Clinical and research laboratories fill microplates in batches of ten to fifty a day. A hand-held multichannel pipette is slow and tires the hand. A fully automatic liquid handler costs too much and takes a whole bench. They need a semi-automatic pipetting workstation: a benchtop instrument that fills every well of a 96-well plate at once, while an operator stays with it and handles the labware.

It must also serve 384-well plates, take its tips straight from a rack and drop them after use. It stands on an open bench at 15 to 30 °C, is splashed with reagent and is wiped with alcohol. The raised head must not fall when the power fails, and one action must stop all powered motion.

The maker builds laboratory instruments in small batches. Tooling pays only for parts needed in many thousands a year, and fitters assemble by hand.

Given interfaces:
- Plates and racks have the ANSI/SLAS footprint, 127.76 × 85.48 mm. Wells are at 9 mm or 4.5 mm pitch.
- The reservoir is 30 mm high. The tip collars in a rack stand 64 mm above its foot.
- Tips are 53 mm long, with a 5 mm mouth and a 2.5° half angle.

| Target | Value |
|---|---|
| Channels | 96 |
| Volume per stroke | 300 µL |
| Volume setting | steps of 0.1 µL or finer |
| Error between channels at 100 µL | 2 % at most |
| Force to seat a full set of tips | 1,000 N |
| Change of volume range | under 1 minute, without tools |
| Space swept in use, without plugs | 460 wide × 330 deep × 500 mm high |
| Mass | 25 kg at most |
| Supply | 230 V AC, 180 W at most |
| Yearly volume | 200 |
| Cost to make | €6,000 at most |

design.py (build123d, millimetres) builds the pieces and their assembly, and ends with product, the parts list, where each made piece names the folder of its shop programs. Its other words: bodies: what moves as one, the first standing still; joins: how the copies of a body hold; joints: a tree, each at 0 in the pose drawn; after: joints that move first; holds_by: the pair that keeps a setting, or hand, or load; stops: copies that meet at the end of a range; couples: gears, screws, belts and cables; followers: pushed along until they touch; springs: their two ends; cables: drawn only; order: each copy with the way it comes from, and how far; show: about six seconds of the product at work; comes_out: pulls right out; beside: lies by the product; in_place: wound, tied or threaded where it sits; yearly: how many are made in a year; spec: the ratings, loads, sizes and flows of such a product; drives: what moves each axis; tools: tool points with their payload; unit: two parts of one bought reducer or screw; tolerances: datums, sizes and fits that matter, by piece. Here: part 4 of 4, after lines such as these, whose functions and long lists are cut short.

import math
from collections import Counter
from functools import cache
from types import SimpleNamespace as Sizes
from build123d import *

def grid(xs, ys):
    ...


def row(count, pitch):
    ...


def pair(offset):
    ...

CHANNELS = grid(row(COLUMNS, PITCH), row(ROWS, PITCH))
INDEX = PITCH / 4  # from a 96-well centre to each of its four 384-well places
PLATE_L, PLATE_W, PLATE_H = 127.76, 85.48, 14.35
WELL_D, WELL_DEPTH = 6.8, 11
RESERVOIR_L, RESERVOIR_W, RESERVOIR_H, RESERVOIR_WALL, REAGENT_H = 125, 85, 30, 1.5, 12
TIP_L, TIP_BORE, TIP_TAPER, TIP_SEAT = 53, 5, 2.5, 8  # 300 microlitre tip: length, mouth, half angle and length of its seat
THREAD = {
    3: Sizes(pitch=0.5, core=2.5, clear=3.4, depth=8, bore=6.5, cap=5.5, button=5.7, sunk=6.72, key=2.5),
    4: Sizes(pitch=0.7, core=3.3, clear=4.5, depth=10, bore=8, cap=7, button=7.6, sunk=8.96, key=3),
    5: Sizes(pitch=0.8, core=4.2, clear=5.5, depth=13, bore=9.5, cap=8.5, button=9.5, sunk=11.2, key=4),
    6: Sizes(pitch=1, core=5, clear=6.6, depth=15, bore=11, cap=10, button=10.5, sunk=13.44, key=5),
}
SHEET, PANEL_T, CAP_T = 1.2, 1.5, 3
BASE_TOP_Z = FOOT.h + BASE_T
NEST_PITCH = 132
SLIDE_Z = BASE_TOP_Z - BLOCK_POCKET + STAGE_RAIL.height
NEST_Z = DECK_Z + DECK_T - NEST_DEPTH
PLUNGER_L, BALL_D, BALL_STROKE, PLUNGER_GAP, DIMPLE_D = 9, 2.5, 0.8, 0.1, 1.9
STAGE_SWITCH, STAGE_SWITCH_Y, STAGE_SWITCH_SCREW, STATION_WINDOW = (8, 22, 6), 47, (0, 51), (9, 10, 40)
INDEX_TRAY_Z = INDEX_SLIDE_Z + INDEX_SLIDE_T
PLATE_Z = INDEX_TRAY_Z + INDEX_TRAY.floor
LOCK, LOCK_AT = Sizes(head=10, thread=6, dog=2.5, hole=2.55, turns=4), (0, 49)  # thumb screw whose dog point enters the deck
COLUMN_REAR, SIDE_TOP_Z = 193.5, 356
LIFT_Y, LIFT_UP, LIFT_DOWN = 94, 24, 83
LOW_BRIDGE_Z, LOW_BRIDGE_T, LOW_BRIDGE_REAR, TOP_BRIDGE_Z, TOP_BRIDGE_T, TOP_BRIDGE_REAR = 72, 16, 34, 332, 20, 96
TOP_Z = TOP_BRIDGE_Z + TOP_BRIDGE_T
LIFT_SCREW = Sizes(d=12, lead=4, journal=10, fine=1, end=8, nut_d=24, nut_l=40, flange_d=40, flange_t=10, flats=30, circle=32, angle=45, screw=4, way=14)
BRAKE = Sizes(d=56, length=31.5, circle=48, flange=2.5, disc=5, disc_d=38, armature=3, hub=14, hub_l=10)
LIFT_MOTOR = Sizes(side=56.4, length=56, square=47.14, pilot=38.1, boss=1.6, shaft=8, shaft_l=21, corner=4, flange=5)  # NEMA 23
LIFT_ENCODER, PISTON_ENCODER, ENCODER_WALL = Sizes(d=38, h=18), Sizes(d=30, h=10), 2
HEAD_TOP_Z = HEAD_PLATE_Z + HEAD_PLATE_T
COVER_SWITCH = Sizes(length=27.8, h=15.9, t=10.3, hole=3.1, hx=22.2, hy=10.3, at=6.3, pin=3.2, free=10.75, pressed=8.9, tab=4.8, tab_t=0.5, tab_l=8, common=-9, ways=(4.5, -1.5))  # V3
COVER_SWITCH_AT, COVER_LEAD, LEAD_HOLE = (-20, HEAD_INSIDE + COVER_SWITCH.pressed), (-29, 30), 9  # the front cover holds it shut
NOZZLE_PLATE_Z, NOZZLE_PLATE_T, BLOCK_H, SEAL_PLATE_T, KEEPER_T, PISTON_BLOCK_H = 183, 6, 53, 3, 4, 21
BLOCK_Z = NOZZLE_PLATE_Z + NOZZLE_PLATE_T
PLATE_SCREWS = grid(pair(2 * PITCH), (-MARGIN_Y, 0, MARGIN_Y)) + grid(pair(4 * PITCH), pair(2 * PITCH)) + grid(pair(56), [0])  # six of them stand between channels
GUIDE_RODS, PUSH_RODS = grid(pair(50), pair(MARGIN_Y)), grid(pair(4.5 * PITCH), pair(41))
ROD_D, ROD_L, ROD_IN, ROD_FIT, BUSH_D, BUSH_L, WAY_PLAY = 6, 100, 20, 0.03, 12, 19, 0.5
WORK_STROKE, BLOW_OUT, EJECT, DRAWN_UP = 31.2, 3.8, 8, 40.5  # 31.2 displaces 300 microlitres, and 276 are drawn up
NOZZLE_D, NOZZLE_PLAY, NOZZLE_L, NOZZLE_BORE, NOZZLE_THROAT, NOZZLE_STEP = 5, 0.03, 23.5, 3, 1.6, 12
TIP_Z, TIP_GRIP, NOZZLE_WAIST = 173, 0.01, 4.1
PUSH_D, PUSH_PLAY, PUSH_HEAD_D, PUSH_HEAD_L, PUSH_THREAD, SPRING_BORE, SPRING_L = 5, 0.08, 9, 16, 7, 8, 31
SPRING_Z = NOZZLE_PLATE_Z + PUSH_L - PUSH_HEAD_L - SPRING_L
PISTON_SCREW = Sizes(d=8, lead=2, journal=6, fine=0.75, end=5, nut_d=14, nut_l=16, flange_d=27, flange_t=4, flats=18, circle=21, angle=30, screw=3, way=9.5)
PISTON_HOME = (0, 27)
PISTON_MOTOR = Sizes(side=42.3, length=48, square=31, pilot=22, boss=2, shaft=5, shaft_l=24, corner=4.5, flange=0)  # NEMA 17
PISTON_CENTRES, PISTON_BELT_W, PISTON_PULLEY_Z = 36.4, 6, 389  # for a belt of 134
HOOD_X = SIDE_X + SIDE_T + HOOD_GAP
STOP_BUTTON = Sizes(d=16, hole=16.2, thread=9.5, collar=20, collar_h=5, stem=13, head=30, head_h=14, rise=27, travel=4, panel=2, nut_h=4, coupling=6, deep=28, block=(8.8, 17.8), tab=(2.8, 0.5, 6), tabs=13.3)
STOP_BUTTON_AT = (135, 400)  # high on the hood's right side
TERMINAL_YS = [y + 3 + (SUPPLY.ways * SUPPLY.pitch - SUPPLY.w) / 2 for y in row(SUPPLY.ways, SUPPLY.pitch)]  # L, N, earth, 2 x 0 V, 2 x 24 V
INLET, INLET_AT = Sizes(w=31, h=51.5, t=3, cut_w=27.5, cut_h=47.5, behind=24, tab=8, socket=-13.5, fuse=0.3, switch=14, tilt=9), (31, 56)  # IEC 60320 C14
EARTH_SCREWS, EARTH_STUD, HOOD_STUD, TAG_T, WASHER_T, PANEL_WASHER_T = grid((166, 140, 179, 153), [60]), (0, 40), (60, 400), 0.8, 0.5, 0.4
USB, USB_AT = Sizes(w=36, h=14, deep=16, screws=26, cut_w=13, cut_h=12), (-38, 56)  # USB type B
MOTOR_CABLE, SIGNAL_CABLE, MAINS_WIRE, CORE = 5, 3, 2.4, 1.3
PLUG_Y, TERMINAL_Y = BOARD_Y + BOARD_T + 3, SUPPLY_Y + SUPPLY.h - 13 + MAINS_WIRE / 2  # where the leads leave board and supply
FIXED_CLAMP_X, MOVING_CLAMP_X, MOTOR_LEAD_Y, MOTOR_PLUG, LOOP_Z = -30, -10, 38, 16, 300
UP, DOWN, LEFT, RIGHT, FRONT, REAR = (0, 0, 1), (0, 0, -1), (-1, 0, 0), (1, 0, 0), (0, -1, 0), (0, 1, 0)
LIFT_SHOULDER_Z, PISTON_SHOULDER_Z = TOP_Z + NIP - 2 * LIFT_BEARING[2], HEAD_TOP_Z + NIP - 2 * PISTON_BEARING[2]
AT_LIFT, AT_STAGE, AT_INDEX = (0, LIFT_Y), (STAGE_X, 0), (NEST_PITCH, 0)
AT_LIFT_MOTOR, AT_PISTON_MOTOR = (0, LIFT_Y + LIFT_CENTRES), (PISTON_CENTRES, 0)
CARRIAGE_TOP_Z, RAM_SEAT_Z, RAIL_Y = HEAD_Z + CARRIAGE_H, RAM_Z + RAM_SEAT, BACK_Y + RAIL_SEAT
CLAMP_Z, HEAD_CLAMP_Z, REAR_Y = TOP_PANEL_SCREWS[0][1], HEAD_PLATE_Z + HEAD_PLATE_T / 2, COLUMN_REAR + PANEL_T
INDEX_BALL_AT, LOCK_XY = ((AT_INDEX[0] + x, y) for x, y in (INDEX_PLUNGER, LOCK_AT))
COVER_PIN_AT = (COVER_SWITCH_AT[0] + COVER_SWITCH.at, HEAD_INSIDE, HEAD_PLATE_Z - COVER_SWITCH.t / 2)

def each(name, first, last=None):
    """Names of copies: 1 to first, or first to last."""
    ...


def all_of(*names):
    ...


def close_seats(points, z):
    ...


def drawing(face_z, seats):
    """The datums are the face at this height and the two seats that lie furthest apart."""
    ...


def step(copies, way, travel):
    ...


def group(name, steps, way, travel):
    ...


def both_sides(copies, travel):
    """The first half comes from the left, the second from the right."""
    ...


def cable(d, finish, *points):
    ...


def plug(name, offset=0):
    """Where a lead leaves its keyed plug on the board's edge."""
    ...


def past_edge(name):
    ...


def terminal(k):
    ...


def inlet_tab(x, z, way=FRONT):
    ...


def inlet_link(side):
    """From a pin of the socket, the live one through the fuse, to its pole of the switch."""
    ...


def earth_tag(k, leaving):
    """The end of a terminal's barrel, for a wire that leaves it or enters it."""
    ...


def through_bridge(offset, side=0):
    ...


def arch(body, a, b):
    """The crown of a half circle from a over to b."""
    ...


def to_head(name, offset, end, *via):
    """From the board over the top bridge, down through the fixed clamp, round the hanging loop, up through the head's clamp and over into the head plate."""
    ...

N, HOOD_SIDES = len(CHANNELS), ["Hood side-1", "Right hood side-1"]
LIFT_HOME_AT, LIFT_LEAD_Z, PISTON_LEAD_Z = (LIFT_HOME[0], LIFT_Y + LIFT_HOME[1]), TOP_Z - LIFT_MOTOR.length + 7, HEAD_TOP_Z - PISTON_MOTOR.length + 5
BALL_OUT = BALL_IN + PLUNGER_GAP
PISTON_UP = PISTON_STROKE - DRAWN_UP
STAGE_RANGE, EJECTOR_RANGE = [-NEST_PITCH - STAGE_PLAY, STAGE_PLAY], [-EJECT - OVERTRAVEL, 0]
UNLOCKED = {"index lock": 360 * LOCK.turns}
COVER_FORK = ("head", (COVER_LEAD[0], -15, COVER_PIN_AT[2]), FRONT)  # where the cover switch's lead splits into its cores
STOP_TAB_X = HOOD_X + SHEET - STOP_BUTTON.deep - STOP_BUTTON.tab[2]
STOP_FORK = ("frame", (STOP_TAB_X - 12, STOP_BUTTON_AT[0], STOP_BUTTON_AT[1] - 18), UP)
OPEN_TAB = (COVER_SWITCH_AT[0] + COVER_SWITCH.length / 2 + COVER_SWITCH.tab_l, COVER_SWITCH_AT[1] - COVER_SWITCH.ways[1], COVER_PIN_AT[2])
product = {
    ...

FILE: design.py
    "joints": [
        {"name": "stage", "type": "slide", "on": "frame", "moves": "stage", "at": [0, 0, SLIDE_Z], "axis": RIGHT, "range": STAGE_RANGE, "holds_by": ["Plunger ball-1", "Slide plate-1"]},
        *[{"name": name, "type": "slide", "on": parent, "moves": child, "at": [*AT_INDEX, INDEX_TRAY_Z], "axis": axis, "range": pair(INDEX), "after": UNLOCKED, "holds_by": ["Plunger ball-2", "Index tray-1"]}
          for name, parent, child, axis in (("index across", "stage", "index slide", RIGHT), ("index", "index slide", "index tray", REAR))],
        {"name": "index lock", "type": "screw", "on": "index tray", "moves": "index lock", "at": [*LOCK_XY, INDEX_TRAY_Z], "axis": UP, "pitch": THREAD[4].pitch, "comes_out": True,
         "range": [0, 360 * math.ceil(LOCK.thread / THREAD[4].pitch)]},
        {"name": "stage detent", "type": "slide", "on": "frame", "moves": "stage ball", "at": [0, 0, SLIDE_Z], "axis": UP, "range": [-BALL_OUT, BALL_STROKE - BALL_OUT]},
        {"name": "index detent", "type": "slide", "on": "stage", "moves": "index ball", "at": [*INDEX_BALL_AT, INDEX_TRAY_Z], "axis": UP, "range": [-BALL_OUT, BALL_STROKE - BALL_OUT]},
        {"name": "lift", "type": "slide", "on": "frame", "moves": "head", "at": [*AT_LIFT, CARRIAGE_TOP_Z], "axis": UP, "range": [-LIFT_DOWN, LIFT_UP]},
        {"name": "lift screw", "type": "hinge", "on": "frame", "moves": "lift screw", "at": [*AT_LIFT, LIFT_SHOULDER_Z], "axis": UP},
        {"name": "lift rotor", "type": "hinge", "on": "frame", "moves": "lift rotor", "at": [*AT_LIFT_MOTOR, TOP_Z], "axis": UP},
        {"name": "pistons", "type": "slide", "on": "head", "moves": "pistons", "at": [0, 0, RAM_SEAT_Z], "axis": UP, "range": [-DRAWN_UP, PISTON_UP]},
        {"name": "piston screw", "type": "hinge", "on": "head", "moves": "piston screw", "at": [0, 0, PISTON_SHOULDER_Z], "axis": UP},
        {"name": "piston rotor", "type": "hinge", "on": "head", "moves": "piston rotor", "at": [*AT_PISTON_MOTOR, HEAD_TOP_Z], "axis": UP},
        {"name": "ejector", "type": "slide", "on": "head", "moves": "ejector", "at": [0, 0, NOZZLE_PLATE_Z], "axis": UP, "range": EJECTOR_RANGE},
        {"name": "mains switch", "type": "hinge", "on": "frame", "moves": "rocker", "at": [INLET_AT[0], REAR_Y + INLET.t - 1, INLET_AT[1] + INLET.switch], "axis": UP, "range": [0, 2 * INLET.tilt],
         "holds_by": ["Mains rocker-1", "Mains inlet-1"]},
        {"name": "stop button", "type": "slide", "on": "frame", "moves": "stop head", "at": [HOOD_X + SHEET + STOP_BUTTON.rise, *STOP_BUTTON_AT], "axis": LEFT, "range": [0, STOP_BUTTON.travel],
         "holds_by": ["Stop head-1", "Stop button-1"]},
        {"name": "cover switch", "type": "slide", "on": "head", "moves": "cover pin", "at": COVER_PIN_AT, "axis": FRONT, "range": [-0.35, COVER_SWITCH.free - COVER_SWITCH.pressed]},
    ],
    "stops": [
        {"joint": "stage", "at": STAGE_RANGE[1], "between": ["Stage bumper-1", "Stop block-1"]},
        {"joint": "stage", "at": STAGE_RANGE[0], "between": ["Stage bumper-2", "Stop block-1"]},
        *[{"joint": joint, "at": end, "between": [screw, "Index slide-1"]} for joint, screw in (("index across", "Shoulder screw-1"), ("index", "Shoulder screw-3")) for end in pair(INDEX)],
        {"joint": "index lock", "at": 0, "between": ["Index lock-1", "Index tray-1"]},
        {"joint": "ejector", "at": 0, "between": ["Ejector plate-1", "Nozzle plate-1"]},
        {"joint": "ejector", "at": EJECTOR_RANGE[0], "between": ["Push rod-1", "Cylinder block-1"]},
    ],
    "couples": [
        {"follows": "lift screw", "drive": "lift", "ratio": -360 / LIFT_SCREW.lead, "between": ["Lift screw-1", "Lift nut-1"], "unit": True},
        {"follows": "lift rotor", "drive": "lift screw", "between": ["Lift pinion-1", "Lift pulley-1"], "belt": "Lift belt-1"},
        {"follows": "piston screw", "drive": "pistons", "ratio": -360 / PISTON_SCREW.lead, "between": ["Piston screw-1", "Piston nut-1"], "unit": True},
        {"follows": "piston rotor", "drive": "piston screw", "between": ["Piston pinion-1", "Piston pulley-1"], "belt": "Piston belt-1"},
    ],
    "followers": [
        {"joint": "ejector", "between": ["Push rod-1", "Keeper-1"], "toward": 1},
        {"joint": "stage detent", "between": ["Plunger ball-1", "Slide plate-1"], "toward": 1},
        {"joint": "index detent", "between": ["Plunger ball-2", "Index tray-1"], "toward": 1},
        {"joint": "cover switch", "between": ["Cover switch pin-1", "Head front cover-1"], "toward": 1},
    ],
    "springs": [{"copy": copy, "from": ["head", [x, y, SPRING_Z]], "to": ["ejector", [x, y, SPRING_Z + SPRING_L]]} for copy, (x, y) in zip(each("Ejector spring", 4), PUSH_RODS)],
    "drives": [
        # The lift takes a third to a half of its motor's holding torque, the pistons about a sixth, each through a 20:40 belt and a screw at 85 %. The lift has its full force only over the last 2 mm onto a tip rack, at 2 mm/s;
        # elsewhere its driver's current is set for 150 N at most, it closes on the labware at 25 mm/s, and it backs off when the encoder lags. It comes down only while the stage switch sees a station.
        # The pistons park at the end of the blow-out for a change of cartridge. Their driver's current is set for 470 N at most, which spares the piston bearing cap.
        {"joint": "lift", "by": ["Lift motor-1", "Lift rotor-1"], "rated": 1060, "peak": 1600, "speed": 40, "brake": True},
        {"joint": "pistons", "by": ["Piston motor-1", "Piston rotor-1"], "rated": 470, "peak": 470, "speed": 20},
    ],
    "tools": [{"on": "Nozzle plate-1", "at": [0, 0, TIP_Z - TIP_L], "payload_kg": 0.1}],
    # Rails
    #   230 V AC (100 to 240), 0.8 A: inlet with a T 2.5 A fuse in the live core, two-pole switch, supply.
    #   24 V, 6.5 A: supply to J1 of the board, fuse 6.3 A; switches behind a resettable fuse of 0.2 A. 5 V, 0.5 A and 3.3 V, 0.2 A: regulators on the board.
    #   Drive rail, 24 V through the 12 A relay K1: both stepper drivers, and the brake behind its own resettable fuse. The relay's coil lies in series with the stop button and the cover switch:
    #   either takes the power from both motors and closes the brake. The stop button's second contact puts the drivers to sleep. Nothing moves again until it is commanded.
    # Loads and inputs, each on its own keyed plug
    #   Lift motor, 2.8 A peak a phase: 4 A stepper driver U3, J2, 4 x 0.75 mm2. Piston motor, 2 A peak a phase: 4 A stepper driver U4, J3, 4 x 0.5 mm2 through the loop.
    #   Brake, 24 V 0.38 A: low-side switch with a free-wheel diode, J4. Lift encoder J5 and piston encoder J10 (through the loop): 5 V, timer inputs.
    #   Lift home switch J6, piston home switch J7 (through the loop), stage switch J8: 24 V, open collector. USB link to the tablet or computer: J9.
    #   Stop button J11, four cores; cover switch J12, two cores through the loop. These two alone are JST XA; supply and motors are VH, the rest XH.
    "cables": [
        cable(MAINS_WIRE, "brown plastic", *inlet_link(1)), cable(MAINS_WIRE, "blue plastic", *inlet_link(-1)),
        cable(MAINS_WIRE, "brown plastic", inlet_tab(4, INLET.switch + 3.5), terminal(0)),
        cable(MAINS_WIRE, "blue plastic", inlet_tab(-4, INLET.switch + 3.5), terminal(1)),
        cable(MAINS_WIRE, "green plastic", inlet_tab(0, INLET.socket + 2), ("frame", (42, 152, 43), RIGHT), ("frame", (59, 162, 38), RIGHT), earth_tag(0, False)),
        cable(MAINS_WIRE, "green plastic", earth_tag(1, True), ("frame", (56, 141, 86), LEFT), ("frame", (36, 144, 90), LEFT), terminal(2)),
        cable(MAINS_WIRE, "green plastic", ("frame", (EARTH_STUD[0], COLUMN_REAR - 2.2, EARTH_STUD[1] + 11), UP), ("frame", (1, 180, 62), FRONT), ("frame", (3, 164, 48), DOWN),
              ("frame", (22, 146, 33), RIGHT), ("frame", (56, 149, 35), RIGHT), earth_tag(2, False)),
        # The hood's earth wire and the stop button's lead are long enough to lift the hood off; their slack is left out
        cable(MAINS_WIRE, "green plastic", earth_tag(3, True), ("frame", (68, 176, 270), UP), *through_bridge(8, 1), ("frame", (58, 173, 373), REAR),
              ("frame", (HOOD_STUD[0], COLUMN_REAR - 2.2, HOOD_STUD[1] - 11), UP)),
        cable(SIGNAL_CABLE, "yellow rubber", plug("stop"), past_edge("stop"), *through_bridge(-6, 1), STOP_FORK),
        *[cable(CORE, f"{colour} plastic", STOP_FORK, ("frame", (STOP_TAB_X, STOP_BUTTON_AT[0] + y, STOP_BUTTON_AT[1] + z), RIGHT))
          for colour, (y, z) in zip(("brown", "blue", "black", "white"), grid(row(2, STOP_BUTTON.block[0]), row(2, STOP_BUTTON.tabs)))],
        *[cable(MAINS_WIRE, colour, plug("24 V", x), ("frame", (-TERMINAL_YS[k], PLUG_Y, 100), DOWN), ("frame", (-TERMINAL_YS[k], (PLUG_Y + TERMINAL_Y) / 2, 87), FRONT), terminal(k))
          for colour, x, k in (("black plastic", 2, 4), ("red plastic", -2, 5))],
        cable(MOTOR_CABLE, "black rubber", plug("lift motor"), past_edge("lift motor"), ("frame", (45, 167, LIFT_LEAD_Z - 17), UP), ("frame", (LIFT_MOTOR.side / 2, AT_LIFT_MOTOR[1], LIFT_LEAD_Z), LEFT)),
        cable(SIGNAL_CABLE, "grey rubber", plug("encoder"), ("frame", (14, PLUG_Y, TOP_Z - LIFT_MOTOR.length - LIFT_ENCODER.h), UP)),
        cable(SIGNAL_CABLE, "red rubber", plug("brake"), ("frame", (14, PLUG_Y, 75), DOWN), ("frame", (8, 148, 52), FRONT), ("frame", (0, LIFT_Y + BRAKE.d / 2, 52), FRONT)),
        cable(SIGNAL_CABLE, "grey rubber", plug("stage"), ("frame", (-20, PLUG_Y, 50), DOWN), ("frame", (-16, 140, BASE_TOP_Z + 3), FRONT),
              ("frame", (0, 75, BASE_TOP_Z + 3), FRONT), ("frame", (0, STAGE_SWITCH_Y + STAGE_SWITCH[1] / 2, BASE_TOP_Z + 3), FRONT)),
        cable(SIGNAL_CABLE, "black rubber", plug("usb"), ("frame", (USB_AT[0], COLUMN_REAR - USB.deep - 13, USB_AT[1] + 13), DOWN), ("frame", (USB_AT[0], COLUMN_REAR - USB.deep, USB_AT[1]), REAR)),
        cable(SIGNAL_CABLE, "grey rubber", plug("lift home"), ("frame", (-22, 145, 270), LEFT), *through_bridge(-14), arch("frame", through_bridge(-14)[1][1], (*LIFT_HOME_AT, TOP_Z + 4)),
              ("frame", (*LIFT_HOME_AT, TOP_Z + 4), DOWN), ("frame", (*LIFT_HOME_AT, TOP_BRIDGE_Z), DOWN)),
        cable(SIGNAL_CABLE, "yellow rubber", *to_head("cover", -9, COVER_LEAD, ("frame", (-24, 160, 272), LEFT)), ("head", (COVER_LEAD[0], 18, 354), FRONT), COVER_FORK),
        cable(CORE, "brown plastic", COVER_FORK, ("head", (COVER_SWITCH_AT[0] + COVER_SWITCH.common, COVER_SWITCH_AT[1] + COVER_SWITCH.h / 2 + COVER_SWITCH.tab_l, COVER_PIN_AT[2]), FRONT)),
        cable(CORE, "blue plastic", COVER_FORK, *[("head", (x, y, COVER_PIN_AT[2]), way) for x, y, way in ((-16, -38.4, RIGHT), (8, -38.4, RIGHT), (13, -43.4, FRONT), (8, OPEN_TAB[1], LEFT))],
              ("head", OPEN_TAB, LEFT)),
        cable(SIGNAL_CABLE, "grey rubber", *to_head("piston home", -4, PISTON_HOME)),
        cable(SIGNAL_CABLE, "grey rubber", *to_head("piston encoder", 1, (32, 35)), ("head", (32, 35, 345), DOWN),
              ("head", (32, PISTON_ENCODER.d / 2 - 0.7, HEAD_TOP_Z - PISTON_MOTOR.length - PISTON_ENCODER.h / 2), FRONT)),
        cable(MOTOR_CABLE, "black rubber", *to_head("piston motor", 8, (PISTON_CENTRES, MOTOR_LEAD_Y)),
              ("head", (PISTON_CENTRES, MOTOR_LEAD_Y, PISTON_LEAD_Z + 17), DOWN), ("head", (PISTON_CENTRES, PISTON_MOTOR.side / 2, PISTON_LEAD_Z), FRONT)),
    ],
    "order": [
        {"put": ["Base-1"]},
        step(each("Foot", 4), DOWN, 20), step(all_of("Foot screw"), DOWN, 25),
        step(["Stop block-1", "Stage switch-1"], UP, 20), step(all_of("Stop screw"), UP, 20),
        step(["Plunger-1", "Plunger ball-1"], UP, 20),
        *group("stage", [
            {"put": ["Slide plate-1"]},
            step(each("Stage rail", 2) + each("Stage bumper", 2), DOWN, 20), step(all_of("Stage rail screw", "Stage bumper screw"), DOWN, 20),
            step(each("Stage block", 4), LEFT, 150), step("Deck-1", UP, 20), step(all_of("Deck screw"), DOWN, 20), step(each("Knob", 2), FRONT, 20),
            step(["Plunger-2", "Plunger ball-2"], DOWN, 20),
            *group("index", [{"put": ["Index tray-1"]}, step("Index slide-1", DOWN, 15), step(each("Shoulder screw", 3, 4), DOWN, 15)], UP, 20),
            step(each("Shoulder screw", 2) + ["Index lock-1"], UP, 20)], UP, 40),
        step(all_of("Stage block screw"), DOWN, 20),
        *group("left side", [{"put": ["Left side-1"]}, step(each("Column dowel", 2), DOWN, 20)], UP, 20),
        step(each("Column screw", 3), DOWN, 30),
        # Each bridge is tightened only when its bearings are in and the carriage is run up to it, so that it finds the screw's line.
        *group("column", [
            {"put": ["Back plate-1"]},
            step(each("Lift rail", 2), FRONT, 20), step(all_of("Lift rail screw"), FRONT, 25), step(each("Lift block", 4), UP, 170),
            step("Carriage-1", FRONT, 40), step(all_of("Lift block screw"), FRONT, 35), step("Flag pin-1", UP, 20), *both_sides(each("Cheek dowel", 4), 20),
            step(["Lift screw-1", "Lift nut-1"], UP, 290), step(all_of("Lift nut screw"), UP, 30),
            *group("low bridge", [
                {"put": ["Low bridge-1"]},
                step(["Tail bearing inner-1", "Tail bearing outer-1", *each("Lift bumper", 2)], UP, 20), step(each("Lift bumper screw", 2), UP, 25)], DOWN, 60),
            step(each("Bridge screw", 2), DOWN, 30), step("Brake key-1", RIGHT, 10), step(["Brake-1", "Brake rotor-1"], DOWN, 40), step(all_of("Brake screw"), DOWN, 45),
            *group("top bridge", [
                {"put": ["Top bridge-1"]},
                step(["Home switch-1", *each("Lift bumper", 3, 4)], DOWN, 20), step(each("Switch screw", 2) + each("Lift bumper screw", 3, 4), DOWN, 25)], UP, 80),
            *[step([f"Lift bearing inner-{k}", f"Lift bearing outer-{k}"], UP, 55) for k in (1, 2)],
            step("Lift lock nut-1", UP, 40), step("Lift cap-1", UP, 40), step(all_of("Lift cap screw"), UP, 20), step(each("Bridge screw", 3, 4), UP, 35),
            step("Lift pulley-1", UP, 30), step("Lift set screw-1", RIGHT, 15),
            *group("lift motor", [
                {"put": ["Lift motor-1", "Lift rotor-1", "Lift encoder-1", "Encoder disc-1"]},
                step("Lift pinion-1", UP, 30), step("Lift set screw-2", RIGHT, 15), step("Lift motor plate-1", UP, 30), step(all_of("Lift motor screw"), DOWN, 70)], UP, 90),
            {"put": ["Lift belt-1"], "in_place": "wound"}, step(all_of("Lift plate screw"), UP, 20),
            step("Column panel-1", FRONT, 20), step(each("Panel washer", 2) + ["Cable clamp-1"], FRONT, 15), step(all_of("Panel screw") + ["Clamp screw-1"], FRONT, 15),
            *group("left cheek", [{"put": ["Left cheek-1"]}, step("Head bar-1", RIGHT, 15), step(each("Bar screw", 3), LEFT, 20)], LEFT, 30),
            step(each("Cheek screw", 3), LEFT, 25),
            *group("piston drive", [
                {"put": ["Ram-1"]},
                step(["Flag pin-2", "Ram bush-1"], UP, 25), step(["Piston screw-1", "Piston nut-1"], UP, 60), step(all_of("Piston nut screw"), UP, 20),
                *group("head plate", [
                    {"put": ["Head plate-1"]},
                    step("Home switch-2", DOWN, 20), step(each("Switch screw", 3, 4), DOWN, 20), step(each("Magnet", 2), FRONT, 10),
                    step(["Cover switch-1", "Cover switch pin-1"], DOWN, 20), step(all_of("Cover switch screw"), DOWN, 25),
                    step("Cable clamp-2", REAR, 15), step("Clamp screw-2", REAR, 15)], UP, 60),
                *[step([f"Piston bearing inner-{k}", f"Piston bearing outer-{k}"], UP, 45) for k in (1, 2)],
                step("Piston lock nut-1", UP, 30), step("Piston cap-1", UP, 30), step(all_of("Piston cap screw"), UP, 20), step("Ram guide-1", DOWN, 80),
                step("Piston pulley-1", UP, 25), step("Piston set screw-1", RIGHT, 12),
                *group("piston motor", [
                    {"put": ["Piston motor-1", "Piston rotor-1", "Piston encoder-1", "Piston encoder disc-1"]},
                    step("Piston motor plate-1", UP, 30), step(all_of("Piston motor screw"), UP, 15), step("Piston pinion-1", UP, 25), step("Piston set screw-2", RIGHT, 12)], UP, 80),
                {"put": ["Piston belt-1"], "in_place": "wound"}, step(all_of("Piston plate screw"), UP, 20)], RIGHT, 140),
            step(each("Cheek screw", 4, 5), LEFT, 25),
            *group("right cheek", [{"put": ["Right cheek-1"]}, step("Head bar-2", LEFT, 15), step(each("Bar screw", 4, 6), RIGHT, 20)], RIGHT, 30),
            step(each("Cheek screw", 6, 10), RIGHT, 25),
            *both_sides(each("Head side cover", 2), 15), *both_sides(all_of("Cover screw"), 15)], RIGHT, 220),
        *group("right side", [{"put": ["Right side-1"]}, step(each("Earth washer", 4), LEFT, 15), step(each("Earth terminal", 4), LEFT, 15), step(all_of("Earth screw"), LEFT, 15)], RIGHT, 30),
        *both_sides(all_of("Frame screw"), 20), step(each("Column screw", 4, 6), DOWN, 30),
        *group("cartridge", [
            {"put": ["Cylinder block-1"]},
            step(each("Nozzle dowel", 2), DOWN, 20), step(each("Guide rod", 4), UP, 30),
            *group("nozzles", [{"put": ["Nozzle plate-1"]}, step(each("Nozzle", N), UP, 30), step(each("Root seal", N), UP, 10)], DOWN, 20),
            step(all_of("Nozzle plate screw"), DOWN, 40),
            step(each("Piston seal", N), UP, 15), step(each("Piston guide", N), UP, 15), step(each("Piston seal", N + 1, 2 * N), UP, 10),
            step("Seal plate-1", UP, 90), step(all_of("Seal plate screw"), UP, 20),
            step(each("Ejector spring", 4), UP, 45), step(each("Push rod", 4), UP, 70), step("Ejector plate-1", DOWN, 25), step(all_of("Ejector screw"), DOWN, 25),
            *group("pistons", [
                {"put": ["Keeper-1"]},
                step(each("Piston", N), UP, 65), step("Piston mat-1", UP, 10), step(each("Keeper spacer", len(PLATE_SCREWS)), UP, 10),
                *group("piston block", [{"put": ["Piston block-1"]}, step(each("Ball bush", 4), DOWN, 25)], UP, 20),
                step(all_of("Keeper screw"), DOWN, 70), step(each("Ram thumb screw", 2), UP, 25)], UP, 100),
            *group("latch", [{"put": ["Latch plate-1"]}, step(each("Magnet", 3, 4), FRONT, 10)], FRONT, 20),
            step(all_of("Latch plate screw"), FRONT, 25)], FRONT, 130),
        step(each("Latch thumb screw", 2), FRONT, 25),
        *group("supply", [{"put": ["Supply plate-1"]}, step(["Power supply-1", "Terminal cover-1"], REAR, 20), step(all_of("Supply screw"), FRONT, 15)], REAR, 80),
        step(each("Standoff", 4), REAR, 80), step("Controller board-1", REAR, 40), step(all_of("Board screw"), REAR, 40),
        *group("rear cover", [
            {"put": ["Rear cover-1"]},
            step(["Mains inlet-1", "Mains rocker-1"], REAR, 40), step("Earth stud-1", REAR, 15), step(["USB socket-1", "Earth terminal-5"], FRONT, 15),
            step("Earth washer-5", FRONT, 15), step("Earth nut-1", FRONT, 15), step(all_of("USB screw"), REAR, 15)], REAR, 45),
        step(all_of("Rear screw"), REAR, 15),
        step("Head front cover-1", FRONT, 30),
        *group("hood", [
            {"put": ["Hood wrap-1"]}, *both_sides(HOOD_SIDES, 15),
            step("Earth stud-2", REAR, 15), step("Earth terminal-6", FRONT, 15), step("Earth washer-6", FRONT, 15), step("Earth nut-2", FRONT, 15),
            step(["Stop button-1", "Stop head-1"], RIGHT, 20), step("Stop nut-1", LEFT, 20), step("Stop contacts-1", LEFT, 20)], UP, 390),
        *both_sides(each("Hood screw", 4), 15), step(each("Hood screw", 5, 6), REAR, 15),
        {"group": "filled tips", "steps": [{"put": each("Tip", N)}, step("Drawn reagent-1", UP, TIP_L + 5)]},
        {"put": ["@filled tips"], "path": [[0, 0, -15], [0, -120, 0]]},
        {"group": "filled reservoir", "steps": [{"put": ["Reservoir-1"]}, step("Reagent-1", UP, 35)]},
        *[{"put": [labware], "path": [[0, 0, 10], [0, -130, 0]]} for labware in ("@filled reservoir", "Microplate-1")],
        step(["Tip rack-1", "Rack tray-1", "Racked tips-1"], UP, 30),
    ],
    "show": [
        {"move": {"mains switch": 2 * INLET.tilt}, "seconds": 0.3},
        {"move": {"pistons": PISTON_UP - WORK_STROKE, "lift": NEST_Z + RESERVOIR_WALL + REAGENT_H - TIP_Z + TIP_L}, "seconds": 1.2},
        {"move": {"pistons": PISTON_UP}, "seconds": 0.9},
        {"move": {"lift": 0}, "seconds": 0.8},
        {"move": {"stage": -NEST_PITCH}, "seconds": 1},
        {"move": {"lift": PLATE_Z + PLATE_H - WELL_DEPTH + 3 - TIP_Z + TIP_L}, "seconds": 0.8},
        {"move": {"pistons": EJECT - DRAWN_UP}, "seconds": 0.9},
        {"move": {"lift": LIFT_UP, **UNLOCKED}, "seconds": 0.9},
        {"move": {"stage": 0, "index across": INDEX, "index": INDEX}, "seconds": 1},
    ],
    "tolerances": {
        "Cylinder block": drawing(BLOCK_H, close_seats(GUIDE_RODS, BLOCK_H - ROD_IN / 2)),
        "Piston block": drawing(0, close_seats(GUIDE_RODS, BUSH_L / 2)),
    },
    "beside": ["Tip rack-1", "Rack tray-1", "Racked tips-1"],
    "spec": {
        "grams": 21500,
        "volts": 230, "watts": 180,
        "flows": [{"of": "air", "in": [*CHANNELS[0], BLOCK_Z - NOZZLE_L + 1], "out": [*CHANNELS[0], BLOCK_Z + 5], "bore": 1.2}],  # one channel, from the nozzle's mouth to its cylinder
        "loads": [{"on": "Nozzle plate-1", "newtons": 1000, "way": UP, "at": [0, 0, NOZZLE_PLATE_Z]}, {"on": "Deck-1", "newtons": 1000, "way": DOWN, "at": [0, 0, NEST_Z]}],  # seating 96 tips
    },
}
